**Kick-off: standard-size digital servo for model aircraft**

Builders of sport and aerobatic models want more force on their control surfaces without going up a servo size. We will make a standard-size digital position servo for them, 50,000 a year. It sells in the middle of the market: cost counts, but a part that earns its place may stay.

**Performance at 6 V**
- 0.67 N m at stall, drawing no more than 9 W there, and 0.2 N m held for long spells.
- 60° in 0.16 s or less without load.
- At least 80° of controlled travel each way from neutral.
- No more than 1° of free play at the output.
- It may turn freely when the supply is off.

**What it must fit**
- A 40 × 20 mm cutout, with 30 mm of depth below the mounting rails. No more than 60 mm over the mounting points and 45 mm from underside to shaft end. Mass with lead: 50 g at most.
- Four screws on a 48 × 10 mm pattern, through rubber mounts with a 4.5 mm neck.
- Standard arms with a 23-tooth, 5.9 mm spline and an M3 screw. The pushrod acts 10 to 25 mm from the axis, level with the shaft's end.
- A receiver with three 0.64 mm square pins at 2.54 mm pitch. It supplies 4.8 to 6 V and sends a pulse of 1 to 2 ms every 20 ms.

**Surroundings and care**
- Engine vibration, dust and a film of exhaust oil. It need not be waterproof.
- After a crash the owner must be able to change gears with a screwdriver and without soldering.

**Our means**
We are a maker of small drives with machining, gear cutting, plastics and rubber moulding, presswork and electronics assembly. Outside suppliers offer castings, sintered parts, heat treatment, coatings and catalogue components.

**Design reasoning**

**What the arm asks of a small box**

The hardest case is a stall with the rod on the shortest arm: 0.67 N m / 10 mm = 67 N sideways at the shaft's end. I take a body of 38.8 × 18.8 mm, which leaves 0.6 mm all round in the cutout. Walls of 1.1 mm leave 16.6 mm inside, and that width limits the motor and every wheel.

**Motor and ratio**

A brushless motor needs a three-phase bridge, and a coreless one costs more. A brushed iron-core motor, 15.5 mm across and 16 mm long, fits the width and gives 5.5 mN m stalled at 1.5 A and 15,000 rpm running free. With about 61% gear efficiency the ratio must be 0.67 / (0.0055 × 0.61) = 200. At 201:1 the free speed is 15,000 × 6 / 201.4 = 447°/s. Drag should bring that to about 428°/s, or 0.14 s for 60°.

**Four meshes on two fixed pins**

The gear chamber is 16.5 mm wide, so with about 0.3 mm kept to each wall no wheel can pass 15.9 mm. The stages are 9:45, 11:49, 10:35 and 12:31. Without the 3.5:1 stage the ratio falls to 58:1, and even at 69% efficiency the motor would need about 17 mN m, three times what fits.

Giving each gear its own shaft in one row puts 8.1 + 9 + 9 + 10.75 = 36.85 mm between the end axes, more than the chamber's 36.4 mm. So the train doubles back. Gears 1 and 3 share a middle pin, and gear 2 turns on a far pin almost above the motor. The motor axis lies 0.9 mm inside the far pin. A hood on the deck covers the motor pinion and carries that pin, and gear 2 has a hollow hub that turns round the hood.

**Teeth that survive a stall**

The last mesh carries 0.67 / 0.00775 = 86 N on a 3.6 mm face of module 0.5. With a form factor of 0.29 the root stress is 86 / (3.6 × 0.5 × 0.29) = 165 MPa. Moulded acetal, at some 65 MPa, would strip. Aluminium 7075-T6 (yield about 500 MPa) carries it and keeps the largest gear light.

Wheel 3 takes 41 N on 2 mm against a ten-tooth pinion, which gives about 1,230 MPa on the flank at the pitch point. Brass would dent, so it is 42CrMo4 as sold. That dents near 1,300 MPa, which the flank reaches a little way from the pitch point, so it still needs hardening. Wheel 2 sees only 13 N and wheel 1 about 4 N, so both are brass. The teeth of the three pinions on the pins work 2.6 to 4.5 times as often as those of the wheels they drive, so these pinions are case-hardened 16MnCr5.

Sintered or injection-moulded metal gears would save cutting. But 0.3% scatter in shrinkage is 0.045 mm on a 15 mm wheel, as much as the backlash I allow. All gears are therefore turned and hobbed. Each compound gear is a pinion whose shortened teeth are pressed into its wheel. The stubs are 0.03 mm over the bore, with a band of ±0.012 mm and an H6 bore, so every pair is tight.

**Carrying the rod's pull**

The output's two bearings stand 8.6 mm apart, centre to centre. The rod puts 67 × 15.15 / 8.6 = 118 N on the upper one and the mesh can add 25 N, so 143 N. With the rod pulling the other way the lower one sees 118 N and the upper 93 N. Plain bushes would bear this, but at a friction of 0.15 they cost 0.15 × 211 N × 3 mm = 95 N mm, a seventh of the stall torque. Two 6 × 10 × 2.5 mm ball bearings, rated 218 N static, do the job.

The upper bearing sits between crush ribs in the cover's boss. The lower one is pressed into the output gear and slips onto a hollow post on the deck. At the post's root the stress is 118 N × 3.15 mm / 23 mm³ = 16 MPa, or about 50 MPa at a sharp corner; conditioned glass-filled nylon takes about 100 MPa.

**Reading the angle**

A magnetic sensor wouldn't wear, but needs a magnet and a chip on the output's axis. A 13 mm potentiometer under the deck costs less. Its shaft passes up through the post into a slot in the output gear. The blade is slit and 0.08 mm thicker than the slot, so it grips without play.

**Ends of travel**

The controller stops at 90° each way, ribs in the cover at 100°, and the sensor's own track at 110°. A 2 mm steel pin in the output wheel meets the ribs. At 5.1 mm radius it bears 0.67 / 0.0051 = 131 N at stall, with blows at speed still to be worked out, and leaves a 0.8 mm web to the tooth roots.

**Three mouldings that keep the gears in line**

Gears go in from above, motor and sensor from below, so the case has a middle part with a deck and a cover at each end. Aluminium castings would shed heat better but are twice as dense and need machined seats. PA6-GF30 is injection moulded. The mouldings part at the seams, with a step up to the tabs' underside on the gear cover; the walls have draft, and none of the three needs a slide.

The gear cover sets itself by one round spigot seat and one slot; the other two spigots stand clear. Brass bushes hold the pins, except the far pin's foot. That has a 2.03 mm socket so the pin can lean. Held tightly at both ends it would act as a third dowel and fight the spigots.

The tabs' holes are 47.5 mm apart, 0.25 mm inside the pattern at each end, which the rubber mounts take up. They open to the tips through 3.6 mm slots, so the mounts press in sideways.

**Board, current and lead**

One board lies across the case under the motor. The motor's tabs and the sensor's legs are soldered straight into it, so there is no inner wiring besides the lead. Unchecked, the stalled motor and its bridge would draw 1.5 A × 6 V = 9 W, and the logic's 10 mA would add 0.06 W. So the controller must hold the stalled motor to 1.49 A (still missing from the model), which leaves 5.5 × 1.49 / 1.5 = 5.46 mN m. The bridge shuts off at 2 A, and after 2 s of stall the current is held to 0.5 A. That is a third of stall torque, 0.22 N m, for 0.5² × 3.8 Ω = 0.95 W in the motor. The three-wire lead leaves through an oil-resistant NBR grommet, squeezed by the closing case.

**Assembly and repair**

Pinions, bearings and the cover's bushes are pressed first. The motor goes in from below with its pinion on, then the deck's bush from above and the sensor from below, and the board is soldered from the open side. With the case upright come the pins, gear 1, gear 2, the output at neutral, gear 3 and the cover. Four 2 × 26 mm screws from below clamp all three mouldings.

The same four screws open it for repair. With the sensor at neutral, an output put back half a turn out has its stop pin in wheel 3's way, so the mistake shows at once. The motor pinion is pressed onto the soldered motor, so its spare is a middle case with the deck's bush, motor, pinion, sensor, board and lead fitted and soldered, and the sensor at neutral. The owner moves the pins, the other gears and the two covers over to it.

**Check against the brief**

- Stall torque 0.67 N m: reached by calculation, with no margin; it depends on the 61% efficiency and is to be tested.
- Stall draw 9 W: missed as modelled, 1.51 A × 6 V = 9.06 W. Held to 1.49 A it is (1.49 + 0.01) A × 6 V = 9 W, and 5.46 mN m × 201.4 × 0.61 = 0.671 N m remains. Both then only just pass, so draw and torque are to be measured together at stall; a miss needs gears that lose less. Hard reversals can briefly reach the 2 A limit, 12 W.
- Lasting 0.2 N m: 0.22 N m by current; motor and controller temperatures to be tested.
- 60° in 0.16 s: 0.14 s at steady speed. Run-up costs about 5° more, 65 / 428 = 0.152 s, and stopping is still to be added; to be tested. A miss needs a lighter armature.
- Travel: gears, sensor and stops allow 90° each way. The controller is set to 0.18° per microsecond, so a pulse of 1 or 2 ms commands 500 × 0.18 = 90° from neutral at 1.5 ms; to be tested.
- Free play of 1°: estimated at 0.9°, too close to call: bores and seats need a tolerance sum; to be tested.
- Cutout: met. The grommet's outer flange makes the length 39.7 mm. Its sleeve is too thick to fold into the gap that is left, so the servo goes in tilted, lead end first.
- Depth below rails 26.3 mm (limit 30), span 54 mm (60), height 40.8 mm (45), mass 42 g (50): met.
- Mounts (4.5 mm), arm spline (23 teeth, 5.9 mm), M3 screw, supply (4.8 to 6 V), pulse (1 to 2 ms) and plug (2.54 mm pitch): met.
- Vibration, dust and oil: to be tested. Lips line most of both seams, but the upper bearing is open behind a gap of about 0.15 mm round the shaft; if dirt gets in, it needs shields.
- Gear change without soldering: met. The output gear and the three compound gears are changed singly, and the motor pinion with the spare middle case, so that its owner pays for a motor and a board as well.
- Cost at 50,000 a year: not costed; due before release.

Weak spots that stay open:
- All four meshes depend on moulded centres, where 0.055 mm too close uses up 0.04 mm of backlash. Each may run tight or rough in some sets, and the toolmaker must trim the cores after the first shots.
- The aluminium output teeth see about 810 MPa on the flank at stall, about where 7075-T6 begins to dent, so the wheel needs a wider face or harder metal; their wear is to be tested.
- There is no clutch; the buyer must say whether changeable gears are enough.
- Wheel 3 passes the output's collar with only 0.17 mm to spare; the tolerances must be added up to prove that enough.

One hazard I can't accept: a lost sensor signal could drive the pin into its rib at speed, and in flight that would throw a control surface hard over. So the controller must take any reading past 105° for a lost signal and brake the motor, since one merely cut off coasts on. The ribs keep a sound sensor below that. With a 470 kΩ resistor from the wiper to ground, the reading runs to within 5 / 475 = 1% of an end of the track, past 107°, whichever leg opens. Neither rule nor resistor is in the model yet. The braked servo no longer steers its surface, a risk the buyer has still to judge. This is to be tested with each of the sensor's legs open in turn.

design.py (build123d, millimetres) builds the pieces and their assembly, and ends with product, the parts list, where each made piece names the folder of its shop programs. Its other words: bodies: what moves as one, the first standing still; joins: how the copies of a body hold; joints: a tree, each at 0 in the pose drawn; stops: copies that meet at the end of a range; couples: gears, screws, belts and cables; cables: drawn only; order: each copy with the way it comes from, and how far; show: about six seconds of the product at work; in_place: wound, tied or threaded where it sits; yearly: how many are made in a year; spec: the ratings, loads, sizes and flows of such a product; drives: what moves each axis; tools: tool points with their payload; tolerances: datums, sizes and fits that matter, by piece. Part 1 of 2:

FILE: design.py
"""Standard-size digital aircraft servo with metal gears: 201:1 in four spur stages, 0.67 N m at 6 V."""

import math

from build123d import *


# Case. Heights are measured from the underside, and the three mouldings keep this datum.
LENGTH, WIDTH, HEIGHT = 38.8, 18.8, 34.9
CORNER_R, WALL, DRAFT, INSIDE_R = 1.6, 1.1, 0.5, 0.4
LOW_SEAM_Z, TOP_SEAM_Z = 3.3, 23.2
SEAM_INSET = 0.17  # what the middle case's draft takes from each side
SEAM_BREAK = 0.2
TOP_LENGTH, TOP_WIDTH = LENGTH - 2 * SEAM_INSET, WIDTH - 2 * SEAM_INSET
CHAMBER_LENGTH, CHAMBER_WIDTH = 36.4, 16.5  # gear chamber
LIP_HEIGHT, LIP_PLAY, LOW_LIP, TOP_LIP = 0.7, 0.05, 0.45, 0.65
LOW_LIPS = [(-14, 14)]  # runs along the sides
TOP_LIPS = [(-14.5, 14.5)]
END_LIP_WIDTH = 9

# Case screws
SCREW_X, SCREW_Y = 17.1, 7.1
SCREW_PLACES = [(sx * SCREW_X, sy * SCREW_Y) for sx in (-1, 1) for sy in (-1, 1)]
SCREW_D, SCREW_LENGTH, SCREW_THREAD = 2, 26, 6
HEAD_D, HEAD_HEIGHT = 3.8, 1.2
SCREW_HOLE_D, SCREW_PILOT_D, SCREW_PILOT_DEPTHS = 2.2, 1.7, (5.7, 7)
CASE_POST_R, COVER_POST_R = 2.1, 1.9
# The gear cover has a spigot round each screw. Two set it on the middle case, in a round seat beside the output and a slot in line with that; the other two stand clear.
SPIGOT_D, SPIGOT_BORE, SPIGOT_HEIGHT, SPIGOT_PLAY, SPIGOT_SLIDE = 3, 2.1, 0.7, 0.02, 0.3
ROUND_SEAT, SLOT_SEAT = (SCREW_X, -SCREW_Y), (-SCREW_X, -SCREW_Y)
SEAT_POSITION = 0.13  # position zone of the gear pins' seats in both mouldings, from the seam and those two spigots
POST_CORE_D, POST_CORE_Z = 1.4, 33.6  # keeps the cover's high rear corners from sinking

# Bottom cover
FLOOR, BASE_EDGE_R = 1.2, 0.6
RECESS_R, RECESS_WALL = 2.1, 0.9

# Gear cover
TAB_SPAN, TAB_Z, TAB_THICKNESS = 54, 26.3, 2.3
TAB_ROOT_X, TAB_ROOT_WIDTH, TAB_TIP_WIDTH, TAB_CORNER_R = 16.7, 18.3, 17.7, 1.3
SKIRT_INSET = 0.12  # step of the parting line under the tabs
MOUNT_LENGTH, MOUNT_WIDTH, MOUNT_D, MOUNT_SLOT = 47.5, 10, 4.5, 3.6  # standard servo bay, 48 x 10 pattern
GUSSET_WIDTH, GUSSET_TOE_X, GUSSET_Z = 1.9, 25.6, 29.9
SHOULDER = [(-20, 30.3), (-16.5, 30.1), (-10, 31), (-4, 32.4), (0.5, 33.6), (6, 34.45), (10.5, 33.8), (13.2, 32.3), (16.2, 31.2), (20, 31.7)]
SCOOP = [(-19.5, 30.45), (-16.6, 32), (-15.1, 34.25)]
ROOF_KNEE, ROOF_CREST = (-4.5, 34.65), (3.5, 34.8)
CROWN_Z, CROWN_DRAFT, CROWN_END_X, CROWN_CORNER_R = 29.5, 3, 18.7, 0.9
CROWN_SIDE = [(-21, 7.45), (-2, 8.6), (CROWN_END_X, 8.55)]
STRAKE = [(-20, 8.4, 30.4), (-5.5, 8.35, 32.9)]  # x, half width, height of the short ledge beside the scoop
EDGE_R, BLEND_R, BLEND_SINK = 0.25, 0.3, 0.02
FIELD_R, FIELD_NOSE_X, FIELD_NOSE_WIDTH, FIELD_WAIST = 8, -4.3, 12, (0.5, 7.4)
ROOF_RIBS, ROOF_RIB_PITCH, ROOF_RIB_WIDTH, ROOF_RIB_X = 5, 2, 1.1, (-4.1, 2.6)
BOSS_D, BOSS_Z, SHAFT_HOLE_D = 12.2, 36.7, 6.3
LABEL_X, LABEL_LENGTH, LABEL_WIDTH, LABEL_THICKNESS, LABEL_R = -9.55, 9.6, 14, 0.3, 0.8
LOW_CEILING = [(-19, 28.9), (-12, 28.9), (-4, 30.3), (19, 30.3)]
HIGH_CEILING = [(-17.6, 28.5), (-17.6, 30), (-15.6, 31.3), (-14.3, 33.1), (0, 33.7), (17.3, 33.7), (17.3, 28.5)]
VAULT_SIDE = [(-19, 6.2), (-2, 7.5), (19, 7.3)]
SEAT_Z, SEAT_PLAY, CRUSH_RIBS, CRUSH_RIB_WIDTH, CRUSH = 32.9, 0.06, 8, 0.8, 0.08  # ribs in the seat grip the upper bearing, and the stop pin passes under its rim
STOP_RIB_WIDTH, STOP_RIB_R, BUTTRESS_LENGTH, STOP_HOLLOW, STOP_PLAY = 2.1, 5.1, 3.2, 0.6, 0.02  # the stop pin lands in a hollow of its own shape

# Gear train: module, pinion's teeth, wheel's teeth, pinion's shift (the wheel's is its opposite), face width. All
STAGES = [(0.3, 9, 45, 0.45, 1.2), (0.3, 11, 49, 0.35, 1.4), (0.4, 10, 35, 0.45, 2), (0.5, 12, 31, 0.45, 3.6)]  # modules of stock hobs
PRESSURE_ANGLE = 20
# Backlash off each stage's pinion and off its wheel: the aluminium output wheel keeps its full tooth. With bores and seats, 0.9 degrees at the output.
BACKLASH = [(0, 0.05), (0, 0.04), (0, 0.04), (0.03, 0)]
TIP_STEP, WALL_GAP = 0.05, 0.3  # outside diameters are rounded to this step, and keep this far off the chamber's wall
CENTRES = [module * (small + large) / 2 for module, small, large, _, _ in STAGES]
OUTPUT_X = 9.9
MIDDLE_X = OUTPUT_X - CENTRES[3]
FAR_X = MIDDLE_X - CENTRES[1]
MOTOR_X = MIDDLE_X - CENTRES[0]  # nearer than the far pin, so that wheel 1 drops in past the hood
# The compound gears have 0.3 of end float at most, and no two wheels rub anywhere within it.
WHEEL_Z = [22.75, 24.35, 30.1, 26.15]  # underside of each stage's wheel
PINION_Z = [(22.2, 24.3), (22.75, 26.1), (27.45, 32.1), (26.15, 32.1)]
WHEEL_BORES, STUB_PRESS = [3.5, 4.5, 6.5], 0.03  # a pinion's shortened teeth are pressed into its wheel and bed into the bore
STUB_BAND, WHEEL_BORE_FIT = 0.012, "H6"  # the stub as hardened, plus or minus, and the reamed bore: every pair is tight
HUB_D, HUB_ROOM_D, HUB_Z, HUB_ROOM_Z = 9.2, 7, 29.55, 27.55  # tall hub of wheel 2
PIN_D, MIDDLE_PIN_LENGTH, FAR_PIN_LENGTH = 2, 12, 8
PIN_LENGTH_BAND = 0.1  # the pins stand between blind seats, so they are bought to this length, plus or minus
PIN_BORES = [2.03, 2.02, 2.02]  # the pins are stock dowels, so the play is in the greased bores; pressing closes them by about 0.01
BUSH_D, BUSH_LENGTH, BUSH_BOSS_D, DECK_BUSH_Z, COVER_BUSH_Z = 3.5, 1.3, 5.3, 21.4, 32.3
PIN_SEAT_D, HOOD_SOCKET_D = 2.01, 2.03  # the pins are snug in the bushes; the far one's foot has room to lean in the hood, so that its top follows the cover
BUSH_PRESS, BEARING_FIT = 0.03, 0.01  # the bushes are knurled besides, which is not drawn
BREAK, LEAD_IN = 0.1, 0.3

# Output gear
SPLINE_D, SPLINE_ROOT_D, SPLINE_TEETH, SPLINE_Z = 5.9, 5.25, 23, (37.3, 40.8)  # 23-tooth servo spline, a V serration
GROOVE_ANGLE, GROOVE_FLOOR = 90, 0.1  # leaves crests 0.1 wide
SPLINE_LEAD, NECK_D, NECK_LENGTH = (0.5, 0.8), 5.1, 0.8  # the lead's width and height; the broach runs out into the neck
ARM_SCREW_D, ARM_SCREW_PITCH, ARM_SCREW_DEPTH, ARM_DRILL_DEPTH, ARM_SCREW_MOUTH = 3, 0.5, 6, 7.5, 3.4  # M3 arm screw
COLLAR_D, OUTPUT_HUB_D = 6.7, 11.8
BEARING, UPPER_BEARING_Z, LOWER_BEARING_Z = (6, 10, 2.5), 33, 24.4
RELIEF, RING_SHOULDER = 0.2, 0.55  # keeps a shoulder off the bearing's other ring
KEY_SLOT_WIDTH, KEY_SLOT_LENGTH, KEY_SLOT_DEPTH, KEY_SLOT_LEAD = 1.6, 4.4, 2.5, 0.25
STOP_PIN_D, STOP_PIN_LENGTH, STOP_PIN_R, STOP_PIN_Z = 2, 5, 5.1, 27.45  # its hole keeps a web of 0.8 to the tooth roots
OUTPUT_FLOAT = 0.15  # between the collar and the upper bearing
TRAVEL, STOP_ANGLE = 90, 100  # each way from neutral: the controller's range, and the hard stops; the braked motor runs on by 5 degrees, and the sensor ends at 110

DECK_Z, DECK = 22.5, 1.2
HOOD_D, HOOD_CAP_D, HOOD_FRONT, HOOD_Z, HOOD_SOCKET = 6.4, 3.9, 0.9, (24.6, 27.4), 2
POST_SHOULDER_D, POST_BORE = 6.7, 3.4
POCKET_R, PARTITION, PARTITION_X = 7.95, 0.9, -3.8
SEAT_RIB = 0.9

# Motor
MOTOR_D, MOTOR_LENGTH, MOTOR_Z = 15.5, 16, 20.5
MOTOR_SHAFT_D, MOTOR_KNURL, MOTOR_COLLAR_D, MOTOR_COLLAR_HEIGHT = 1.5, 0.08, 4.4, 1.3
MOTOR_SCREW_Y, MOTOR_SCREW_D, MOTOR_SCREW_LENGTH, MOTOR_SCREW_HOLE, MOTOR_THREAD_DEPTH = 5, 1.6, 4, 1.8, 2.5
MOTOR_TAB_Y, MOTOR_TAB, MOTOR_TAIL = 5.6, (0.8, 0.3, 2.5), (4, 0.5)  # the tabs and the rear bearing's boss stand on a plastic end cap
ARMATURE_D, ARMATURE_Z = 10, (-12.5, -3.5)

# Potentiometer
POT_D, POT_HEIGHT, POT_SHAFT_D, POT_SHAFT_LENGTH = 13, 5.4, 3, 8
POT_Z = DECK_Z - DECK
POT_COLLAR_D, POT_COLLAR_HEIGHT, POT_COLLAR_PLAY = 4.5, 1.5, 0.02  # pilots it in the post that carries the lower bearing
BLADE_SPRING, BLADE_SLIT, BLADE_LENGTH = 0.08, 0.6, 6.3  # the slit blade is this much thicker than the key slot: 5 N on each flank carry 13 N mm without play
POT_EAR_R, POT_EAR_ANGLE, POT_EAR_D, POT_EAR_THICKNESS = 8.35, 150, 3.4, 1.6
POT_EAR = (POT_EAR_R * math.cos(math.radians(POT_EAR_ANGLE)), POT_EAR_R * math.sin(math.radians(POT_EAR_ANGLE)))
POT_SCREW_D, POT_SCREW_LENGTH, POT_PILOT_D = 1.7, 5, 1.35
POT_LEGS, POT_LEG = [(k * 2.54, -4.8) for k in (-1, 0, 1)], (0.6, 0.6, 14)  # they reach through the board

# Control board and pad
BOARD_LENGTH, BOARD_WIDTH, BOARD_THICKNESS, BOARD_Z, BOARD_R = 27.6, 16, 0.8, 2.6, 0.5
BOARD_TOP = BOARD_Z + BOARD_THICKNESS  # 1.1 under the motor's end cap
LEAD_PADS = [(7.8, y) for y in (-2.1, 0, 2.1)]
POT_PADS = [(OUTPUT_X + x, y) for x, y in POT_LEGS]
MOTOR_PADS = [(MOTOR_X, side * MOTOR_TAB_Y) for side in (1, -1)]
WIRE_HOLE, LEG_HOLE, BOARD_LEDGE = 0.8, 1, 1.4
PAD_X, PAD_LENGTH, PAD_WIDTH, PAD_THICKNESS, PAD_R = 11.4, 4, 6, 2, 1

# Lead, sleeve, plug and tie
WIRE_D = 1.1
SLEEVE_Z, SLEEVE_LENGTH, SLEEVE_ROOT, SLEEVE_TIP = 3.7, 9.4, (5.2, 3), (4.7, 2.5)
SLEEVE_NECK, SLEEVE_FLANGE, SLEEVE_FLANGE_THICKNESS = (5, 2.7), (6.6, 3.8), 0.9
SLEEVE_NOTCH = (4.7, 2.4)  # closing the case squeezes the rubber by a fifth onto the wires
SLEEVE_SLOT = (3 * WIRE_D, WIRE_D)
PLUG_SIZE, PLUG_PITCH, PLUG_AT, PLUG_YAW = (14, 7.9, 2.6), 2.54, (55.5, -4.5), 11  # JR-type receiver plug
CONTACT_SIZE = (11, 1.7, 1.6)
TIE_AT, TIE_LOOP, TIE_WIDTH, TIE_THICKNESS = (50.2, -3.4, 4), (4.9, 4), 2.3, 0.4
TIE_TAILS = [((8, -11.4, 5), (0, 1, 0.5)), ((4.6, -13.7, 0), (0.7, 0.1, 0.7))]  # tip and the way its width lies
# The hank: the middle wire's place, and how far the flat lead is rolled there (0 lies flat, 90 stands on edge).
HANK = [((32, -0.4, 3.8), 15), ((36, -1.2, 4.3), 40), ((43, -1.3, 4.8), 60), ((50, -1.2, 5.2), 80), ((56, -2.4, 6.8), 85), ((62.5, -2.2, 6.9), 85), ((65.3, -3.9, 6.8), 85), ((63.5, -6.2, 6.7), 85),
        ((57, -6.8, 6.4), 80), ((50, -6.7, 5.3), 80), ((44, -6.9, 4.9), 70), ((37, -6.8, 3.3), 65), ((32, -7, 1.9), 65), ((30.3, -6.1, 1.6), 65), ((32, -5.3, 1.9), 65),
        ((38, -5.5, 3.6), 70), ((45, -5.6, 5.3), 75), ((50, -5.4, 5.7), 80), ((57, -5.6, 6.6), 85), ((62, -5.2, 6.8), 85), ((63.8, -4.2, 6.8), 85), ((62, -3.5, 6.8), 85),
        ((56, -3.8, 6.6), 85), ((50, -3.5, 5.7), 75), ((44, -3.2, 5.1), 50), ((39.5, -3.2, 4.5), 20), ((37.2, -3.8, 2.5), 0), ((39.5, -4.4, 0.6), 0), ((45, -3.8, 0.9), 0), ((50, -3.8, 1.2), 0)]

ON_AXIS = (Align.CENTER, Align.CENTER, Align.MIN)
SIDE = Plane.XZ.offset(-WIDTH)  # side views are drawn here and extruded right across


def level(z):
    return Plane.XY.offset(z)


def extrude_drafted(height, angle, sketch=None, mode=Mode.ADD):
    """Extrudes a level sketch along z; a positive angle narrows it on the way."""
    solids = []
    for solid in extrude(sketch, height, dir=(0, 0, 1), mode=Mode.PRIVATE).solids():
        start, *_, end = solid.faces().sort_by(Axis.Z, reverse=height < 0)
        neutral = Plane(start.center(), z_dir=(0, 0, math.copysign(1, height)))
        solids.append(solid.draft([f for f in solid.faces() if f not in (start, end)], neutral, angle))
    return add(solids, mode=mode)


def tip_d(module, teeth, shift):
    return round(min(TIP_STEP * round(module * (teeth + 2 + 2 * shift) / TIP_STEP), CHAMBER_WIDTH - 2 * WALL_GAP), 2)


def pinion_teeth(stage):
    module, teeth, _, shift, _ = STAGES[stage]
    return module, teeth, shift


def wheel_teeth(stage):
    module, _, teeth, shift, _ = STAGES[stage]
    return module, teeth, -shift


def tooth_gaps(module, teeth, shift, backlash):
    """The gaps of an involute spur gear, the first one on +x."""
    alpha, pitch_r = math.radians(PRESSURE_ANGLE), module * teeth / 2
    base_r, root_r, out_r = pitch_r * math.cos(alpha), pitch_r + module * (shift - 1.25), pitch_r + module * (shift + 1.1)
    involute = lambda a: math.tan(a) - a
    at_pitch = (module * (math.pi / 2 - 2 * shift * math.tan(alpha)) + backlash) / (2 * pitch_r)

    def flank(r, side):
        turn = at_pitch + involute(math.acos(min(base_r / r, 1))) - involute(alpha)
        return r * math.cos(turn), side * r * math.sin(turn)

    start_r = max(base_r, root_r) if base_r - root_r > 0.02 else root_r
    with BuildSketch() as gap:
        with BuildLine():
            for side in (1, -1):
                ThreePointArc(*(flank(r, side) for r in (start_r, (start_r + out_r) / 2, out_r)))
                if start_r > root_r:
                    Line(flank(root_r, side), flank(start_r, side))
            Line(flank(root_r, 1), flank(root_r, -1))
            Polyline(flank(out_r, 1), (out_r + module, 0), flank(out_r, -1))
        make_face()
    with BuildSketch() as gaps:
        with PolarLocations(0, teeth):
            add(gap.sketch)
    return gaps.sketch


def spline_grooves():
    """The V grooves of the spline, the first one on +x."""
    root_r, out_r = SPLINE_ROOT_D / 2, SPLINE_D / 2 + BREAK / 4
    mouth = GROOVE_FLOOR / 2 + (out_r - root_r) * math.tan(math.radians(GROOVE_ANGLE / 2))
    with BuildSketch() as grooves:
        with PolarLocations(0, SPLINE_TEETH):
            Polygon(*mirrored([(root_r, GROOVE_FLOOR / 2), (out_r, mouth)])[::-1], align=None)
    return grooves.sketch


def outline(points, plane=Plane.XZ):
    """A closed polygon: (r, z) for a turned piece, (x, z) for a side view."""
    with BuildSketch(plane) as sketch:
        with BuildLine():
            Polyline(*points, close=True)
        make_face()
    return sketch.sketch


def mirrored(side):
    """A plan outline from the points of its +y side."""
    return [*side, *((x, -y) for x, y in reversed(side))]


def blend(x, z, way=1):
    """Side view of the blend in the corner at x, z, between a wall and the floor that runs off that way."""
    with BuildSketch(Plane.XZ) as sketch:
        with Locations((x + way * (BLEND_R - BREAK) / 2, z + (BLEND_R - BREAK) / 2)):
            Rectangle(BLEND_R + BREAK, BLEND_R + BREAK)
        with Locations((x + way * BLEND_R, z + BLEND_R)):
            Circle(BLEND_R, mode=Mode.SUBTRACT)
    return sketch.sketch


def lips(length, width, thickness, runs, ends, play=0.0):
    """The locating lips of a seam, on the outside of a rectangle; with play, their rebates."""
    with BuildSketch() as sketch:
        for start, end in runs:
            with Locations(*(((start + end) / 2, side * (width + thickness) / 2) for side in (-1, 1))):
                Rectangle(end - start + 4 * play, thickness + 2 * play)
        with Locations(*((end * (length + thickness) / 2, 0) for end in ends)):
            Rectangle(thickness + 2 * play, END_LIP_WIDTH + 4 * play)
    return sketch.sketch


def corners(radius):
    """What lies within a radius of the case screws, and from there out to the corners."""
    with BuildSketch() as sketch:
        with Locations(*((x + math.copysign(3, x), y + math.copysign(3, y)) for x, y in SCREW_PLACES)):
            RectangleRounded(6 + 2 * radius, 6 + 2 * radius, radius)
    return sketch.sketch


def make_bottom_cover():
    with BuildPart() as cover:
        with BuildSketch(level(LOW_SEAM_Z)):
            RectangleRounded(LENGTH, WIDTH, CORNER_R)
        extrude_drafted(-LOW_SEAM_Z, 2 * DRAFT)
        chamfer(cover.edges().group_by(Axis.Z)[-1], SEAM_BREAK / 2)
        extrude(corners(RECESS_R), HEAD_HEIGHT, mode=Mode.SUBTRACT)
        fillet(cover.faces().sort_by(Axis.Z)[0].edges(), BASE_EDGE_R)
        with BuildSketch(level(LOW_SEAM_Z)) as tray:
            Rectangle(LENGTH - 2 * WALL, WIDTH - 2 * WALL)
            add(corners(RECESS_R + RECESS_WALL), mode=Mode.SUBTRACT)
            fillet([v for v in tray.vertices() if abs(v.X) > LENGTH / 2 - WALL - BREAK or abs(v.Y) > WIDTH / 2 - WALL - BREAK], INSIDE_R + BREAK)
        extrude_drafted(FLOOR - LOW_SEAM_Z, 2 * DRAFT, mode=Mode.SUBTRACT)
        fillet(max(cover.faces().filter_by(Axis.Z).filter_by_position(Axis.Z, FLOOR - BREAK, FLOOR + BREAK), key=lambda f: f.area).edges(), INSIDE_R)
        with BuildSketch(level(LOW_SEAM_Z)):
            add(lips(LENGTH - 2 * WALL, WIDTH - 2 * WALL, LOW_LIP, LOW_LIPS, [-1]))
        extrude(amount=LIP_HEIGHT)
        with BuildSketch(level(FLOOR)):  # two ledges under the board, facing the partition
            with Locations(*((PARTITION_X, side * BOARD_WIDTH / 2) for side in (-1, 1))):
                Rectangle(SEAT_RIB, BOARD_LEDGE)
        extrude(amount=BOARD_Z - BREAK - FLOOR)
        with Locations(*SCREW_PLACES):
            Cylinder(SCREW_HOLE_D / 2, LOW_SEAM_Z, align=ON_AXIS, mode=Mode.SUBTRACT)
        with Locations((LENGTH / 2, 0, SLEEVE_Z)):  # lower half of the grommet's notch
            Box(4 * WALL, *SLEEVE_NOTCH, mode=Mode.SUBTRACT)
    return cover.part


def motor_room():
    """The inside of the middle case, below the deck: a bay for the motor and one for the potentiometer."""
    with BuildPart() as room:
        with BuildSketch(level(LOW_SEAM_Z)) as bays:
            Rectangle(LENGTH - 2 * WALL, WIDTH - 2 * WALL)
            add(corners(CASE_POST_R), mode=Mode.SUBTRACT)
            fillet([v for v in bays.vertices() if abs(v.X) > LENGTH / 2 - WALL - BREAK or abs(v.Y) > WIDTH / 2 - WALL - BREAK], INSIDE_R + SEAM_BREAK + BREAK)
        extrude_drafted(POT_Z - LOW_SEAM_Z, DRAFT)
        fillet(room.edges().group_by(Axis.Z)[-1], INSIDE_R)
        # The motor's cradle and two ribs beside the potentiometer end in the board's ledges.
        with BuildSketch(level(BOARD_TOP)) as ribs:
            with Locations((MOTOR_X, 0)):
                Circle(POCKET_R + PARTITION)
            split(bisect_by=Plane.YZ.offset(PARTITION_X), keep=Keep.TOP)
            with Locations((PARTITION_X, 0)):
                Rectangle(PARTITION, WIDTH)
            with Locations((MOTOR_X, 0)):
                Circle(POCKET_R, mode=Mode.SUBTRACT)
            fillet([v for v in ribs.vertices() if v.X > PARTITION_X and abs(v.Y) < WIDTH / 2 - WALL and abs(v.Y) > 1], INSIDE_R + SEAM_BREAK)
            with Locations(*((OUTPUT_X, side * (POT_D / 2 + 1.7)) for side in (-1, 1))):
                Rectangle(SEAT_RIB, 3)
        extrude_drafted(POT_Z - BOARD_TOP, -DRAFT, mode=Mode.SUBTRACT)
        with BuildSketch(level(POT_Z - POT_HEIGHT + POT_EAR_THICKNESS)):
            with Locations((OUTPUT_X + POT_EAR[0], POT_EAR[1])):
                Circle(POT_EAR_D / 2)
        extrude_drafted(POT_HEIGHT - POT_EAR_THICKNESS, -DRAFT, mode=Mode.SUBTRACT)
        # Pads that the motor's face bears on, and the boss of the middle pin's bush
        with BuildSketch(level(MOTOR_Z)):
            with Locations((MOTOR_X, 0)):
                Circle(HOOD_D / 2)
                SlotCenterToCenter(2 * MOTOR_SCREW_Y, 2 * MOTOR_SCREW_HOLE, rotation=90)
            with Locations((MIDDLE_X, 0)):
                Circle(BUSH_BOSS_D / 2)
        extrude(amount=POT_Z - MOTOR_Z, mode=Mode.SUBTRACT)
    return room.part


def make_middle_case():
    with BuildPart() as hood:  # covers the motor pinion and carries the far pin
        with BuildSketch(level(DECK_Z)):
            Circle(HOOD_D / 2)
            split(bisect_by=Plane.YZ.offset(HOOD_FRONT), keep=Keep.BOTTOM)
        extrude_drafted(HOOD_Z[1] - DECK_Z, 2 * DRAFT)
        with BuildSketch(level(HOOD_Z[0])):
            Circle(HOOD_CAP_D / 2)
        extrude_drafted(HOOD_Z[1] - HOOD_Z[0], 2 * DRAFT)
    with BuildPart() as post:  # the lower bearing slips onto it by hand
        seat_r, top = (BEARING[0] - BEARING_FIT) / 2, LOWER_BEARING_Z + BEARING[2] - BREAK
        revolve(outline([(0, DECK_Z), (POST_SHOULDER_D / 2, DECK_Z), (POST_SHOULDER_D / 2 - 0.03, LOWER_BEARING_Z), (seat_r, LOWER_BEARING_Z),
                         (seat_r, top - LEAD_IN), (seat_r - LEAD_IN / 2, top), (0, top)]), Axis.Z)
    room, within_lips = motor_room(), [size - 2 * (TOP_LIP + LIP_PLAY) for size in (CHAMBER_LENGTH, CHAMBER_WIDTH)]
    with BuildPart() as case:
        with BuildSketch(level(LOW_SEAM_Z)):
            RectangleRounded(LENGTH, WIDTH, CORNER_R)
        extrude_drafted(TOP_SEAM_Z - LOW_SEAM_Z, DRAFT)
        chamfer(case.edges().group_by(Axis.Z)[-1], SEAM_BREAK)
        chamfer(case.edges().group_by(Axis.Z)[0], SEAM_BREAK / 2)
        add(room, mode=Mode.SUBTRACT)
        with BuildSketch(level(DECK_Z)):
            Rectangle(CHAMBER_LENGTH, CHAMBER_WIDTH)
            with Locations(*SCREW_PLACES):
                Circle(CASE_POST_R, mode=Mode.SUBTRACT)
            add(lips(*within_lips, 2 * TOP_LIP, TOP_LIPS, [-1, 1]), mode=Mode.SUBTRACT)
        extrude(amount=TOP_SEAM_Z - DECK_Z, mode=Mode.SUBTRACT)
        with BuildSketch(level(TOP_SEAM_Z)):
            add(lips(*within_lips, TOP_LIP, TOP_LIPS, [-1, 1]))
        extrude(amount=LIP_HEIGHT)
        lip_tops = [e for e in case.edges() if abs(e.center().Z - TOP_SEAM_Z - LIP_HEIGHT) < 0.01 and e.length > 2 * TOP_LIP]
        chamfer([e for e in lip_tops if abs(e.center().Y) > CHAMBER_WIDTH / 2 - BREAK or abs(e.center().X) > CHAMBER_LENGTH / 2 - BREAK], SEAM_BREAK)
        with BuildSketch(level(LOW_SEAM_Z)):
            add(lips(LENGTH - 2 * WALL, WIDTH - 2 * WALL, LOW_LIP, LOW_LIPS, [-1], LIP_PLAY))
        extrude(amount=LIP_HEIGHT + 2 * LIP_PLAY, mode=Mode.SUBTRACT)
        with Locations((FAR_X, 0)):
            add(hood.part)
        with Locations((OUTPUT_X, 0)):
            add(post.part)
        with Locations((MOTOR_X, 0)):
            add(collar_bore(), mode=Mode.SUBTRACT)
        with Locations((FAR_X, 0, HOOD_Z[1])):
            add(socket(HOOD_SOCKET_D, HOOD_SOCKET), mode=Mode.SUBTRACT)
        with Locations((MIDDLE_X, 0, DECK_Z)):
            add(socket(BUSH_D - BUSH_PRESS, DECK_Z - DECK_BUSH_Z), mode=Mode.SUBTRACT)
        with BuildSketch(level(POT_Z)):
            with Locations((OUTPUT_X, 0)):
                Circle(POST_BORE / 2)
        extrude_drafted(LOWER_BEARING_Z + BEARING[2] - POT_Z, DRAFT, mode=Mode.SUBTRACT)
        with Locations(Location((OUTPUT_X, 0, POT_Z), (180, 0, 0))):
            add(socket(POT_COLLAR_D + POT_COLLAR_PLAY, POT_COLLAR_HEIGHT + RELIEF), mode=Mode.SUBTRACT)
        with Locations(*((MOTOR_X, side * MOTOR_SCREW_Y, MOTOR_Z) for side in (-1, 1))):
            Cylinder(MOTOR_SCREW_HOLE / 2, DECK_Z - MOTOR_Z, align=ON_AXIS, mode=Mode.SUBTRACT)
        with Locations((OUTPUT_X + POT_EAR[0], POT_EAR[1], POT_Z - POT_HEIGHT)):
            Cylinder(POT_PILOT_D / 2, POT_SCREW_LENGTH + 0.6, align=ON_AXIS, mode=Mode.SUBTRACT)
        with BuildSketch(level(TOP_SEAM_Z)):
            with Locations(*SCREW_PLACES):
                Circle(SCREW_HOLE_D / 2)
        extrude_drafted(LOW_SEAM_Z - TOP_SEAM_Z, -DRAFT, mode=Mode.SUBTRACT)
        with BuildSketch(level(TOP_SEAM_Z)):
            with Locations(ROUND_SEAT):
                Circle((SPIGOT_D + SPIGOT_PLAY) / 2)
            with Locations(SLOT_SEAT):
                SlotCenterToCenter(SPIGOT_SLIDE, SPIGOT_D + SPIGOT_PLAY)
            with Locations(*(place for place in SCREW_PLACES if place not in (ROUND_SEAT, SLOT_SEAT))):
                Circle((SPIGOT_D + SPIGOT_SLIDE) / 2)
        extrude(amount=-SPIGOT_HEIGHT - BREAK, mode=Mode.SUBTRACT)
        with Locations((LENGTH / 2, 0, SLEEVE_Z)):  # upper half of the grommet's notch
            Box(4 * WALL, *SLEEVE_NOTCH, mode=Mode.SUBTRACT)
    return case.part


def collar_bore():
    """Centres the motor by its collar, and runs on up into the hood."""
    r = MOTOR_COLLAR_D / 2
    with BuildPart() as bore:
        revolve(outline([(0, MOTOR_Z), (r + LEAD_IN, MOTOR_Z), (r, MOTOR_Z + LEAD_IN), (r, DECK_Z), (r - BREAK, HOOD_Z[0]), (0, HOOD_Z[0])]), Axis.Z)
    return bore.part


def socket(d, depth):
    """A blind seat with a lead-in, from z = 0 down."""
    with BuildPart() as hole:
        revolve(outline([(0, 0), (d / 2 + LEAD_IN / 2, 0), (d / 2, -LEAD_IN), (d / 2, -depth), (0, -depth)]), Axis.Z)
    return hole.part


def roof(lift=0.0):
    """Side view of the crown: the scoop in front, the label's slope and the level part."""
    scoop, knee, crest = [(x, z + lift) for x, z in SCOOP], (ROOF_KNEE[0], ROOF_KNEE[1] + lift), (ROOF_CREST[0], ROOF_CREST[1] + lift)
    with BuildSketch(SIDE) as side:
        with BuildLine():
            ThreePointArc(*scoop)
            slope = Line(scoop[-1], knee)
            TangentArc(knee, crest, tangent=slope % 1)
            Polyline(crest, (LENGTH, crest[1]), (LENGTH, CROWN_Z), (scoop[0][0], CROWN_Z), scoop[0])
        make_face()
    return side.sketch


def cover_skin():
    """The outside of the gear cover."""
    with BuildPart() as crown:
        with BuildSketch(level(CROWN_Z)) as plan:
            with BuildLine():
                for side in (1, -1):
                    ThreePointArc(*((x, side * y) for x, y in CROWN_SIDE))
                for x, y in (CROWN_SIDE[0], CROWN_SIDE[-1]):
                    Line((x, y), (x, -y))
            make_face()
            fillet(plan.vertices().group_by(Axis.X)[-1], CROWN_CORNER_R)
        extrude_drafted(BOSS_Z - CROWN_Z, CROWN_DRAFT)
        extrude(roof(), 2 * WIDTH, dir=SIDE.z_dir, mode=Mode.INTERSECT)
        fillet([e for e in crown.edges() if e.bounding_box().min.Z > SCOOP[-1][1] - BREAK and (abs(e.center().Y) > 1 or abs(e.center().X) > -ROOF_KNEE[0] + 1)], EDGE_R)
    with BuildPart() as field:
        with BuildSketch(level(CROWN_Z)):
            with BuildLine():
                for side in (1, -1):
                    Spline((OUTPUT_X, side * FIELD_R), (FIELD_WAIST[0], side * FIELD_WAIST[1]), (FIELD_NOSE_X, side * FIELD_NOSE_WIDTH / 2), tangents=((-1, 0), (-1, -0.6 * side)))
                ThreePointArc((OUTPUT_X, FIELD_R), (OUTPUT_X + FIELD_R, 0), (OUTPUT_X, -FIELD_R))
                Line((FIELD_NOSE_X, FIELD_NOSE_WIDTH / 2), (FIELD_NOSE_X, -FIELD_NOSE_WIDTH / 2))
            make_face()
        extrude(amount=BOSS_Z - CROWN_Z, dir=(0, 0, 1))
        extrude(roof(HEIGHT - ROOF_CREST[1]), 2 * WIDTH, dir=SIDE.z_dir, mode=Mode.INTERSECT)
    with BuildPart() as strake:
        extrude_drafted(BOSS_Z - CROWN_Z, CROWN_DRAFT, outline(mirrored([(x, y) for x, y, _ in STRAKE]), level(CROWN_Z)))
        extrude(outline([*((x, z) for x, _, z in STRAKE), (STRAKE[1][0], CROWN_Z), (STRAKE[0][0], CROWN_Z)], SIDE), 2 * WIDTH, dir=SIDE.z_dir, mode=Mode.INTERSECT)
    with BuildPart() as walls:
        with BuildSketch(level(TOP_SEAM_Z)):
            RectangleRounded(TOP_LENGTH, TOP_WIDTH, CORNER_R - SEAM_INSET)
        extrude_drafted(BOSS_Z - TOP_SEAM_Z, DRAFT)
    with BuildPart() as skin:
        add(walls.part)
        with BuildSketch(SIDE):
            with BuildLine():
                Spline(*SHOULDER)
                Polyline(SHOULDER[-1], (SHOULDER[-1][0], DECK_Z), (SHOULDER[0][0], DECK_Z), SHOULDER[0])
            make_face()
        extrude(amount=2 * WIDTH, mode=Mode.INTERSECT)
        fillet(max(skin.faces(), key=lambda f: f.center().Z).edges(), EDGE_R)
        chamfer(skin.edges().group_by(Axis.Z)[0], SEAM_BREAK)
        add((crown.part + strake.part) & walls.part)
        add(field.part)
        with BuildSketch(Plane.XZ):
            add(outline([(ROOF_RIB_X[0], HEIGHT + BREAK), (ROOF_RIB_X[1], HEIGHT - 0.03), (ROOF_RIB_X[1], HEIGHT - 1), (ROOF_RIB_X[0], HEIGHT - 1)], Plane.XY))
        rib = extrude(amount=ROOF_RIB_WIDTH / 2, both=True, mode=Mode.PRIVATE)
        with GridLocations(0, ROOF_RIB_PITCH, 1, ROOF_RIBS):
            add(rib)
        with BuildSketch(level(ROOF_CREST[1])):
            with Locations((OUTPUT_X, 0)):
                Circle(BOSS_D / 2)
        extrude_drafted(BOSS_Z - ROOF_CREST[1], 2 * DRAFT)
        fillet(skin.edges().group_by(Axis.Z)[-1], EDGE_R)
        revolve(blend(OUTPUT_X + BOSS_D / 2 - BLEND_SINK, HEIGHT - BLEND_SINK), Axis((OUTPUT_X, 0, 0), (0, 0, 1)))
        # Under the tabs the wall leans the other way, as the mould's lower half forms it.
        with BuildSketch(level(TAB_Z)):
            RectangleRounded(TOP_LENGTH - 2 * SKIRT_INSET, TOP_WIDTH - 2 * SKIRT_INSET, CORNER_R - SEAM_INSET)
        skirt = extrude_drafted(TOP_SEAM_Z - TAB_Z, DRAFT, mode=Mode.PRIVATE).solid()
        skirt = skirt.chamfer(SEAM_BREAK, None, skirt.edges().group_by(Axis.Z)[0])
        with BuildSketch(level(TAB_Z)):
            Rectangle(TAB_SPAN, 2 * WIDTH)
            Rectangle(2 * TAB_ROOT_X, 2 * WIDTH, mode=Mode.SUBTRACT)
        add(extrude(amount=DECK_Z - TAB_Z, mode=Mode.PRIVATE) - skirt, mode=Mode.SUBTRACT)
        with BuildSketch(level(TAB_Z)) as tabs:
            add(outline(mirrored([(TAB_ROOT_X - 1, TAB_ROOT_WIDTH / 2), (TAB_SPAN / 2, TAB_TIP_WIDTH / 2)])[::-1], Plane.XY))
            fillet(tabs.vertices().group_by(Axis.X)[-1], TAB_CORNER_R)
            with Locations(*((MOUNT_LENGTH / 2, side * MOUNT_WIDTH / 2) for side in (-1, 1))):
                Circle(MOUNT_D / 2, mode=Mode.SUBTRACT)
                Rectangle(MOUNT_D, MOUNT_SLOT, align=(Align.MIN, Align.CENTER), mode=Mode.SUBTRACT)
            fillet([v for v in tabs.vertices() if v.X > MOUNT_LENGTH / 2 and abs(v.Y) < (MOUNT_WIDTH + MOUNT_SLOT) / 2 + BREAK], EDGE_R)
            mirror(about=Plane.YZ)
        extrude_drafted(TAB_THICKNESS, 2 * DRAFT)
        for end in (-1, 1):
            top = TAB_Z + TAB_THICKNESS
            extrude(outline([(end * GUSSET_TOE_X, top), (end * (TOP_LENGTH / 2 - LEAD_IN), GUSSET_Z), (end * (TOP_LENGTH / 2 - LEAD_IN), top)]), GUSSET_WIDTH / 2, both=True)
            wall_x = TOP_LENGTH / 2 - (top + BLEND_R - TOP_SEAM_Z) * math.tan(math.radians(DRAFT))
            extrude(blend(end * (wall_x - BLEND_SINK), top - BLEND_SINK, end), TOP_WIDTH / 2 - CORNER_R, both=True)
    return skin.part


def gear_room():
    """The inside of the gear cover."""
    with BuildPart() as vault:
        extrude_drafted(HEIGHT - HIGH_CEILING[0][1], DRAFT, outline(mirrored(VAULT_SIDE), level(HIGH_CEILING[0][1])))
        extrude(outline(HIGH_CEILING, SIDE), 2 * WIDTH, dir=SIDE.z_dir, mode=Mode.INTERSECT)
        fillet([e for e in vault.edges() if e.center().Z > HIGH_CEILING[0][1] + BREAK], INSIDE_R)
    with BuildPart() as room:
        with BuildSketch(level(TOP_SEAM_Z)):
            Rectangle(CHAMBER_LENGTH, CHAMBER_WIDTH)
        extrude_drafted(HEIGHT - TOP_SEAM_Z, DRAFT)
        extrude(outline([*LOW_CEILING, (LOW_CEILING[-1][0], DECK_Z), (LOW_CEILING[0][0], DECK_Z)], SIDE), 2 * WIDTH, dir=SIDE.z_dir, mode=Mode.INTERSECT)
        fillet([e for e in room.edges() if e.center().Z > TOP_SEAM_Z + BREAK], INSIDE_R)
        add(vault.part)
        with BuildSketch(level(TOP_SEAM_Z)):
            with Locations(*SCREW_PLACES):
                Circle(COVER_POST_R)
        extrude_drafted(HEIGHT - TOP_SEAM_Z, -DRAFT, mode=Mode.SUBTRACT)
        with BuildSketch(level(COVER_BUSH_Z + BREAK)):
            with Locations((MIDDLE_X, 0), (FAR_X, 0)):
                Circle(BUSH_BOSS_D / 2)
        extrude_drafted(HEIGHT - COVER_BUSH_Z, -2 * DRAFT, mode=Mode.SUBTRACT)
        with BuildSketch(level(SEAT_Z)):
            with Locations((OUTPUT_X, 0)):
                Circle(BOSS_D / 2)
        extrude_drafted(HEIGHT - SEAT_Z, -2 * DRAFT, mode=Mode.SUBTRACT)
        # The stop pin meets these two ribs, each with a buttress behind it.
        with BuildSketch(level(LOW_CEILING[-1][1])):
            for side in (-1, 1):
                with Locations(Pos(OUTPUT_X, 0) * Rot(0, 0, side * STOP_ANGLE)):
                    face, behind = side * (STOP_PIN_D / 2 - STOP_HOLLOW), (Align.MIN, Align.MIN if side > 0 else Align.MAX)
                    with Locations((STOP_RIB_R, face)):
                        Rectangle(WIDTH / 2 - STOP_RIB_R, STOP_RIB_WIDTH, align=behind)
                        Rectangle(WALL, BUTTRESS_LENGTH, align=behind)
                    with Locations((STOP_PIN_R, 0)):
                        Circle(STOP_PIN_D / 2 + STOP_PLAY, mode=Mode.SUBTRACT)
        extrude_drafted(HEIGHT - LOW_CEILING[-1][1], -DRAFT, mode=Mode.SUBTRACT)
    return room.part


def bearing_seat():
    """The upper bearing's seat in the boss, and the shaft's way out."""
    r, top = (BEARING[1] - CRUSH) / 2, UPPER_BEARING_Z + BEARING[2]
    with BuildPart() as seat:
        revolve(outline([(0, SEAT_Z), (r + LEAD_IN / 2, SEAT_Z), (r, SEAT_Z + LEAD_IN), (r, top), (r - RING_SHOULDER, top), (r - RING_SHOULDER, top + RELIEF),
                         (SHAFT_HOLE_D / 2, top + RELIEF), (SHAFT_HOLE_D / 2, BOSS_Z), (0, BOSS_Z)]), Axis.Z)
        with BuildSketch(level(SEAT_Z)):
            Circle((BEARING[1] + SEAT_PLAY) / 2)
            with PolarLocations(r, CRUSH_RIBS):
                Rectangle(1, CRUSH_RIB_WIDTH, mode=Mode.SUBTRACT)
        extrude(amount=top - SEAT_Z)
    return seat.part


def make_gear_cover():
    skin, room, seat = cover_skin(), gear_room(), bearing_seat()
    with BuildPart() as spigot:
        r0, r1 = SPIGOT_BORE / 2, SPIGOT_D / 2
        revolve(outline([(r0, -SPIGOT_HEIGHT), (r1 - LEAD_IN / 2, -SPIGOT_HEIGHT), (r1, LEAD_IN - SPIGOT_HEIGHT), (r1, 0), (r0, 0)]), Axis.Z)
    with BuildPart() as cover:
        add(skin)
        add(room, mode=Mode.SUBTRACT)
        with Locations((OUTPUT_X, 0)):
            add(seat, mode=Mode.SUBTRACT)
        with Locations(*(Location((x, 0, COVER_BUSH_Z + BREAK), (180, 0, 0)) for x in (MIDDLE_X, FAR_X))):
            add(socket(BUSH_D - BUSH_PRESS, BUSH_LENGTH - BREAK), mode=Mode.SUBTRACT)
        for x, y in SCREW_PLACES:  # cored up to the shoulder, which is higher behind
            with Locations(Location((x, y, TOP_SEAM_Z), (180, 0, 0))):
                add(socket(SCREW_PILOT_D, SCREW_PILOT_DEPTHS[x > 0]), mode=Mode.SUBTRACT)
        with BuildSketch(level(TOP_SEAM_Z)):
            with Locations(*((x, y) for x, y in SCREW_PLACES if x > 0)):
                Circle(POST_CORE_D / 2)
        extrude_drafted(POST_CORE_Z - TOP_SEAM_Z, 2 * DRAFT, mode=Mode.SUBTRACT)
        with Locations(*((x, y, TOP_SEAM_Z) for x, y in SCREW_PLACES)):
            add(spigot.part)
    return cover.part


def make_label():
    with BuildPart() as label:
        with BuildSketch():
            RectangleRounded(LABEL_LENGTH, LABEL_WIDTH, LABEL_R)
        extrude(amount=LABEL_THICKNESS)
    return label.part


def ring(bore, d, length, edge=BREAK):
    """Section of a plain turned ring with its four edges broken."""
    r0, r1 = bore / 2, d / 2
    return [(r0 + edge, 0), (r1 - edge, 0), (r1, edge), (r1, length - edge), (r1 - edge, length), (r0 + edge, length), (r0, length - edge), (r0, edge)]


def pinion_sizes(stage):
    """Outside diameter, length, and the diameter and length of the stub that goes into the wheel."""
    low, high = PINION_Z[stage]
    stub = [WHEEL_Z[0] + STAGES[0][4] - low, HUB_Z - low, high - WHEEL_Z[2]][stage - 1]
    return tip_d(*pinion_teeth(stage)), round(high - low, 2), WHEEL_BORES[stage - 1] + STUB_PRESS, round(stub, 2)


def make_pinion(stage):
    """Its stub stands on z = 0."""
    d, length, stub_d, stub = pinion_sizes(stage)
    r0, r1, r2 = PIN_BORES[stage - 1] / 2, stub_d / 2, d / 2
    with BuildPart() as pinion:
        revolve(outline([(r0 + BREAK, 0), (r1 - LEAD_IN / 2, 0), (r1, LEAD_IN), (r1, stub), (r2, stub),
                         (r2, length - BREAK), (r2 - BREAK, length), (r0 + BREAK, length), (r0, length - BREAK), (r0, BREAK)]), Axis.Z)
        extrude(tooth_gaps(*pinion_teeth(stage), BACKLASH[stage][0]), length, dir=(0, 0, 1), mode=Mode.SUBTRACT)
    return pinion.part


def make_pinion_1():
    return make_pinion(1)


def make_pinion_2():
    return make_pinion(2)


def make_pinion_3():
    return make_pinion(3)


def make_motor_pinion():
    length = PINION_Z[0][1] - PINION_Z[0][0]
    with BuildPart() as pinion:
        revolve(outline(ring(MOTOR_SHAFT_D, tip_d(*pinion_teeth(0)), length)), Axis.Z)
        extrude(tooth_gaps(*pinion_teeth(0), BACKLASH[0][0]), length, dir=(0, 0, 1), mode=Mode.SUBTRACT)
    return pinion.part


def make_flat_wheel(stage):
    face = STAGES[stage][4]
    with BuildPart() as wheel:
        revolve(outline(ring(WHEEL_BORES[stage], tip_d(*wheel_teeth(stage)), face)), Axis.Z)
        extrude(tooth_gaps(*wheel_teeth(stage), BACKLASH[stage][1]), face, dir=(0, 0, 1), mode=Mode.SUBTRACT)
    return wheel.part


def make_wheel_1():
    return make_flat_wheel(0)


def make_wheel_3():
    return make_flat_wheel(2)


def make_wheel_2():
    face, top, room = STAGES[1][4], HUB_Z - WHEEL_Z[1], HUB_ROOM_Z - WHEEL_Z[1]
    r0, r1, r2, r3 = WHEEL_BORES[1] / 2, HUB_ROOM_D / 2, HUB_D / 2, tip_d(*wheel_teeth(1)) / 2
    with BuildPart() as wheel:
        revolve(outline([(r1 + BREAK, 0), (r3 - BREAK, 0), (r3, BREAK), (r3, face - BREAK), (r3 - BREAK, face), (r2, face), (r2, top - LEAD_IN), (r2 - LEAD_IN, top),
                         (r0 + BREAK, top), (r0, top - BREAK), (r0, room), (r1, room), (r1, BREAK)]), Axis.Z)
        extrude(tooth_gaps(*wheel_teeth(1), BACKLASH[1][1]), face, dir=(0, 0, 1), mode=Mode.SUBTRACT)
    return wheel.part


def output_sizes():
    """Heights on the output gear, from the underside of its hub: wheel, bearing seat and spline, each from and to."""
    spans = (WHEEL_Z[3], WHEEL_Z[3] + STAGES[3][4]), (UPPER_BEARING_Z - OUTPUT_FLOAT, UPPER_BEARING_Z + BEARING[2]), SPLINE_Z
    return [[round(z - LOWER_BEARING_Z, 2) for z in span] for span in spans]

def make_output_gear():
    wheel, seat, spline = output_sizes()
    hub_r, tip_r, seat_r, spline_r = OUTPUT_HUB_D / 2, tip_d(*wheel_teeth(3)) / 2, (BEARING[0] - BEARING_FIT) / 2, SPLINE_D / 2
    bore_r, depth, top, thread_r = (BEARING[1] - BEARING_FIT) / 2, BEARING[2], spline[1], ARM_SCREW_D / 2
    core_r = (ARM_SCREW_D - ARM_SCREW_PITCH) / 2
    with BuildPart() as gear:
        revolve(outline([(0, depth + RELIEF), (bore_r - RING_SHOULDER, depth + RELIEF), (bore_r - RING_SHOULDER, depth), (bore_r, depth), (bore_r, LEAD_IN), (bore_r + LEAD_IN / 2, 0),
                         (hub_r - BREAK, 0), (hub_r, BREAK), (hub_r, wheel[0]), (tip_r - BREAK, wheel[0]), (tip_r, wheel[0] + BREAK), (tip_r, wheel[1] - BREAK), (tip_r - BREAK, wheel[1]),
                         (COLLAR_D / 2, wheel[1]), (COLLAR_D / 2, seat[0]), (seat_r, seat[0]), (seat_r, spline[0] - NECK_LENGTH - LEAD_IN),
                         (spline_r - BREAK, spline[0] - NECK_LENGTH), (NECK_D / 2, spline[0] - NECK_LENGTH),
                         (NECK_D / 2, spline[0]), (spline_r, spline[0]), (spline_r, top - SPLINE_LEAD[1]), (spline_r - SPLINE_LEAD[0], top),
                         (ARM_SCREW_MOUTH / 2, top), (thread_r, top - ARM_SCREW_MOUTH / 2 + thread_r), (thread_r, top - ARM_SCREW_DEPTH), (core_r, top - ARM_SCREW_DEPTH), (core_r, top - ARM_DRILL_DEPTH),
                         (0, top - ARM_DRILL_DEPTH - 0.6 * core_r)]), Axis.Z)
        with BuildSketch(level(wheel[0])):
            add(tooth_gaps(*wheel_teeth(3), BACKLASH[3][1]))
        extrude(amount=wheel[1] - wheel[0], mode=Mode.SUBTRACT)
        with BuildSketch(level(spline[0])):
            add(spline_grooves())
        extrude(amount=top - spline[0], mode=Mode.SUBTRACT)
        with BuildSketch(level(depth + RELIEF)):
            SlotOverall(KEY_SLOT_LENGTH, KEY_SLOT_WIDTH, rotation=90)
        extrude(amount=KEY_SLOT_DEPTH, mode=Mode.SUBTRACT)
        chamfer([e for e in gear.edges().filter_by_position(Axis.Z, depth + RELIEF - BREAK, depth + RELIEF + BREAK) if e.length < KEY_SLOT_LENGTH], KEY_SLOT_LEAD)
        with Locations((STOP_PIN_R, 0, STOP_PIN_Z - LOWER_BEARING_Z)):
            Cylinder(STOP_PIN_D / 2, STOP_PIN_LENGTH, align=ON_AXIS, mode=Mode.SUBTRACT)
    return gear.part


def make_pin_bush():
    with BuildPart() as bush:
        revolve(outline(ring(PIN_SEAT_D, BUSH_D, BUSH_LENGTH, LEAD_IN / 2)), Axis.Z)
    return bush.part


def make_pin(d, length):
    with BuildPart() as pin:
        Cylinder(d / 2, length, align=ON_AXIS)
        chamfer(pin.edges().filter_by(GeomType.CIRCLE), d / 10)
    return pin.part


def make_bearing_ring(inner):
    """One ring of a ball bearing."""
    bore, outside, width = BEARING
    land = (outside - bore) / 4
    with BuildPart() as race:
        if inner:
            revolve(outline(ring(bore, bore + land, width)), Axis.Z)
        else:
            r0, r1, r2 = (bore + land) / 2 + 0.03, (outside - land) / 2, outside / 2
            revolve(outline([(r0, RELIEF), (r1, RELIEF), (r1, 0), (r2 - BREAK, 0), (r2, BREAK),
                             (r2, width - BREAK), (r2 - BREAK, width), (r1, width), (r1, width - RELIEF), (r0, width - RELIEF)]), Axis.Z)
    return race.part


def make_screw(d, length, head_d, head_height):
    """A pan head with a cross recess; the head bears on z = 0."""
    with BuildPart() as screw:
        Cylinder(head_d / 2, head_height, align=ON_AXIS)
        fillet(screw.edges().group_by(Axis.Z)[-1], head_height * 0.45)
        with Locations((0, 0, -length)):
            Cylinder(d / 2, length, align=ON_AXIS)
        chamfer(screw.edges().group_by(Axis.Z)[0], d / 8)
        for turn in (0, 90):
            extrude(outline([(-0.55 * d, head_height), (-0.15 * d, 0.2), (0.15 * d, 0.2), (0.55 * d, head_height)], Plane.XZ.rotated((0, 0, turn))), d / 8, both=True, mode=Mode.SUBTRACT)
    return screw.part


def make_motor_can():
    """The face that bears on the deck is z = 0."""
    with BuildPart() as can:
        with Locations((0, 0, -MOTOR_LENGTH)):
            Cylinder(MOTOR_D / 2, MOTOR_LENGTH, align=ON_AXIS)
        fillet(can.edges().group_by(Axis.Z)[-1], 0.6)
        Cylinder(MOTOR_COLLAR_D / 2 - BEARING_FIT, MOTOR_COLLAR_HEIGHT, align=ON_AXIS)
        chamfer(can.edges().group_by(Axis.Z)[-1], LEAD_IN)
        with Locations(*((0, side * MOTOR_TAB_Y, -MOTOR_LENGTH - MOTOR_TAB[2]) for side in (-1, 1))):
            Box(*MOTOR_TAB, align=ON_AXIS)
        with Locations((0, 0, -MOTOR_LENGTH - MOTOR_TAIL[1])):
            Cylinder(MOTOR_TAIL[0] / 2, MOTOR_TAIL[1], align=ON_AXIS)
        with Locations((0, 0, 1 - MOTOR_LENGTH)):
            Cylinder(MOTOR_SHAFT_D / 2 + 0.02, 2 * MOTOR_LENGTH, align=ON_AXIS, mode=Mode.SUBTRACT)
        with Locations((0, 0, ARMATURE_Z[0] - BREAK)):
            Cylinder(ARMATURE_D / 2 + RELIEF, ARMATURE_Z[1] - ARMATURE_Z[0] + 2 * BREAK, align=ON_AXIS, mode=Mode.SUBTRACT)
        with Locations(*((0, side * MOTOR_SCREW_Y, -MOTOR_THREAD_DEPTH) for side in (-1, 1))):
            Cylinder(MOTOR_SCREW_D / 2, MOTOR_THREAD_DEPTH, align=ON_AXIS, mode=Mode.SUBTRACT)
    return can.part


def make_motor_rotor():
    tail, tip = 1 - MOTOR_LENGTH + BREAK, PINION_Z[0][1] - MOTOR_Z
    with BuildPart() as rotor:
        with Locations((0, 0, tail)):
            Cylinder(MOTOR_SHAFT_D / 2, tip - tail, align=ON_AXIS)
        with Locations((0, 0, PINION_Z[0][0] - MOTOR_Z)):  # the knurl under the pinion, drawn as a plain round
            Cylinder((MOTOR_SHAFT_D + MOTOR_KNURL) / 2, PINION_Z[0][1] - PINION_Z[0][0], align=ON_AXIS)
        chamfer(rotor.edges().group_by(Axis.Z)[-1], LEAD_IN / 2)
        with Locations((0, 0, ARMATURE_Z[0])):
            Cylinder(ARMATURE_D / 2, ARMATURE_Z[1] - ARMATURE_Z[0], align=ON_AXIS)
    return rotor.part


def make_pot_body():
    """The face that bears on the deck is z = 0."""
    with BuildPart() as body:
        with BuildSketch(level(-POT_HEIGHT)):
            Circle(POT_D / 2)
        extrude(amount=POT_HEIGHT)
        chamfer(body.edges().group_by(Axis.Z)[-1], LEAD_IN)
        Cylinder(POT_COLLAR_D / 2, POT_COLLAR_HEIGHT, align=ON_AXIS)
        chamfer(body.edges().group_by(Axis.Z)[-1], LEAD_IN)
        with BuildSketch(level(-POT_HEIGHT)):
            SlotCenterPoint((POT_EAR[0] / 2, POT_EAR[1] / 2), POT_EAR, POT_EAR_D)
            with Locations(POT_EAR):
                Circle(POT_SCREW_D / 2 + BREAK, mode=Mode.SUBTRACT)
        extrude(amount=POT_EAR_THICKNESS)
        with Locations(*((x, y, -POT_HEIGHT - POT_LEG[2]) for x, y in POT_LEGS)):
            Box(*POT_LEG, align=ON_AXIS)
        chamfer(body.edges().group_by(Axis.Z)[0], 2 * BREAK)
        with Locations((0, 0, -POT_HEIGHT + 1)):
            Cylinder(POT_SHAFT_D / 2 + 0.02, POT_HEIGHT + POT_COLLAR_HEIGHT, align=ON_AXIS, mode=Mode.SUBTRACT)
    return body.part


def make_pot_shaft():
    """Its slit blade is drawn free; the key slot springs the two prongs together."""
    tail, shoulder, blade = 1 - POT_HEIGHT + BREAK, POT_SHAFT_LENGTH - BLADE_LENGTH, KEY_SLOT_WIDTH + BLADE_SPRING
    with BuildPart() as shaft:
        with Locations((0, 0, tail)):
            Cylinder(POT_SHAFT_D / 2, POT_SHAFT_LENGTH - tail, align=ON_AXIS)
        with Locations(*((side * (blade + POT_SHAFT_D) / 2, 0, shoulder) for side in (-1, 1))):
            Box(POT_SHAFT_D, POT_SHAFT_D, BLADE_LENGTH, align=ON_AXIS, mode=Mode.SUBTRACT)
        chamfer(shaft.edges().group_by(Axis.Z)[-1], LEAD_IN)
        with Locations((0, 0, shoulder)):
            Box(BLADE_SLIT, 2 * POT_SHAFT_D, BLADE_LENGTH, align=ON_AXIS, mode=Mode.SUBTRACT)
    return shaft.part


def make_control_board():
    with BuildPart() as board:
        with BuildSketch():
            RectangleRounded(BOARD_LENGTH, BOARD_WIDTH, BOARD_R)
            with Locations(*MOTOR_PADS, *POT_PADS):
                Circle(LEG_HOLE / 2, mode=Mode.SUBTRACT)
            with Locations(*LEAD_PADS):
                Circle(WIRE_HOLE / 2, mode=Mode.SUBTRACT)
        extrude(amount=BOARD_THICKNESS)
    return board.part


def make_pad():
    """Drawn free: the board squeezes it by a third."""
    with BuildPart() as pad:
        with BuildSketch():
            RectangleRounded(PAD_LENGTH, PAD_WIDTH, PAD_R)
        extrude(amount=PAD_THICKNESS)
    return pad.part


def make_lead_sleeve():
    """The lead runs along x; the case's outer face is x = 0."""
    with BuildPart() as sleeve:
        for x, (wide, high) in ((SLEEVE_FLANGE_THICKNESS, SLEEVE_ROOT), (SLEEVE_LENGTH, SLEEVE_TIP)):
            with BuildSketch(Plane.YZ.offset(x)):
                RectangleRounded(wide, high, 1.1)
        loft()
        for x in (0, -WALL - LIP_PLAY - SLEEVE_FLANGE_THICKNESS):
            with BuildSketch(Plane.YZ.offset(x)):
                RectangleRounded(*SLEEVE_FLANGE, 0.7)
            extrude(amount=SLEEVE_FLANGE_THICKNESS)
        with BuildSketch(Plane.YZ):
            RectangleRounded(*SLEEVE_NECK, EDGE_R)
        extrude(amount=-WALL - LIP_PLAY)
        with BuildSketch(Plane.YZ):
            SlotOverall(*SLEEVE_SLOT)
        extrude(amount=SLEEVE_LENGTH, both=True, mode=Mode.SUBTRACT)
    return sleeve.part


def make_plug_housing():
    """The wires come in at x = 0; it lies on z = 0."""
    length, width, height = PLUG_SIZE
    along = (Align.MIN, Align.CENTER, Align.CENTER)
    with BuildPart() as plug:
        with Locations((0, 0, height / 2)):
            Box(length, width, height, align=along)
        chamfer(plug.edges().filter_by(Axis.X).group_by(Axis.Z)[0], 0.5)  # these two bevels key it in the receiver
        with Locations(*((0, k * PLUG_PITCH, height / 2) for k in (-1, 0, 1))):
            Box(length - 1, *CONTACT_SIZE[1:], align=along, mode=Mode.SUBTRACT)
            Box(length, 0.9, 0.9, align=along, mode=Mode.SUBTRACT)
        for x, window in ((4.5, 4.5), (11.3, 1.2)):
            with Locations(*((x, k * PLUG_PITCH, height) for k in (-1, 0, 1))):
                Box(window, 1.5, height / 2, align=along, mode=Mode.SUBTRACT)
    return plug.part


def make_plug_contact():
    """A crimp socket for a 0.64 square pin."""
    along = (Align.MIN, Align.CENTER, Align.CENTER)
    with BuildPart() as contact:
        Box(*CONTACT_SIZE, align=along)
        with BuildSketch(Plane.YZ):
            Circle(WIRE_D / 2)
        extrude(amount=3, mode=Mode.SUBTRACT)
        with Locations((CONTACT_SIZE[0] / 2, 0, 0)):
            Box(CONTACT_SIZE[0], 0.64, 0.64, align=along, mode=Mode.SUBTRACT)
    return contact.part


def make_twist_tie():
    """A loop about x, its twist on top and two tails."""
    wide, high = TIE_LOOP
    knot = Vector(0, -0.4 * wide, high + 0.6)
    with BuildPart() as tie:
        with BuildSketch(Plane.YZ):
            RectangleRounded(2 * wide, 2 * high, 2.8)
            RectangleRounded(2 * (wide - TIE_THICKNESS), 2 * (high - TIE_THICKNESS), 2.8 - TIE_THICKNESS, mode=Mode.SUBTRACT)
        extrude(amount=TIE_WIDTH / 2, both=True)
        with BuildSketch(Plane(knot - Vector(0, 0, 0.9)), mode=Mode.PRIVATE) as twist:
            Ellipse(1.4, 0.9)
        add(Solid.extrude_linear_with_rotation(twist.sketch.face(), knot, (0, 0, 2.2), 120))
        for tip, across in TIE_TAILS:
            way = Vector(tip) - knot
            with BuildSketch(Plane(knot, x_dir=way.cross(Vector(across)).cross(way), z_dir=way)):
                Rectangle(TIE_WIDTH, TIE_THICKNESS)
                Circle(0.7 * TIE_THICKNESS)
            extrude(amount=way.length)
    return tie.part
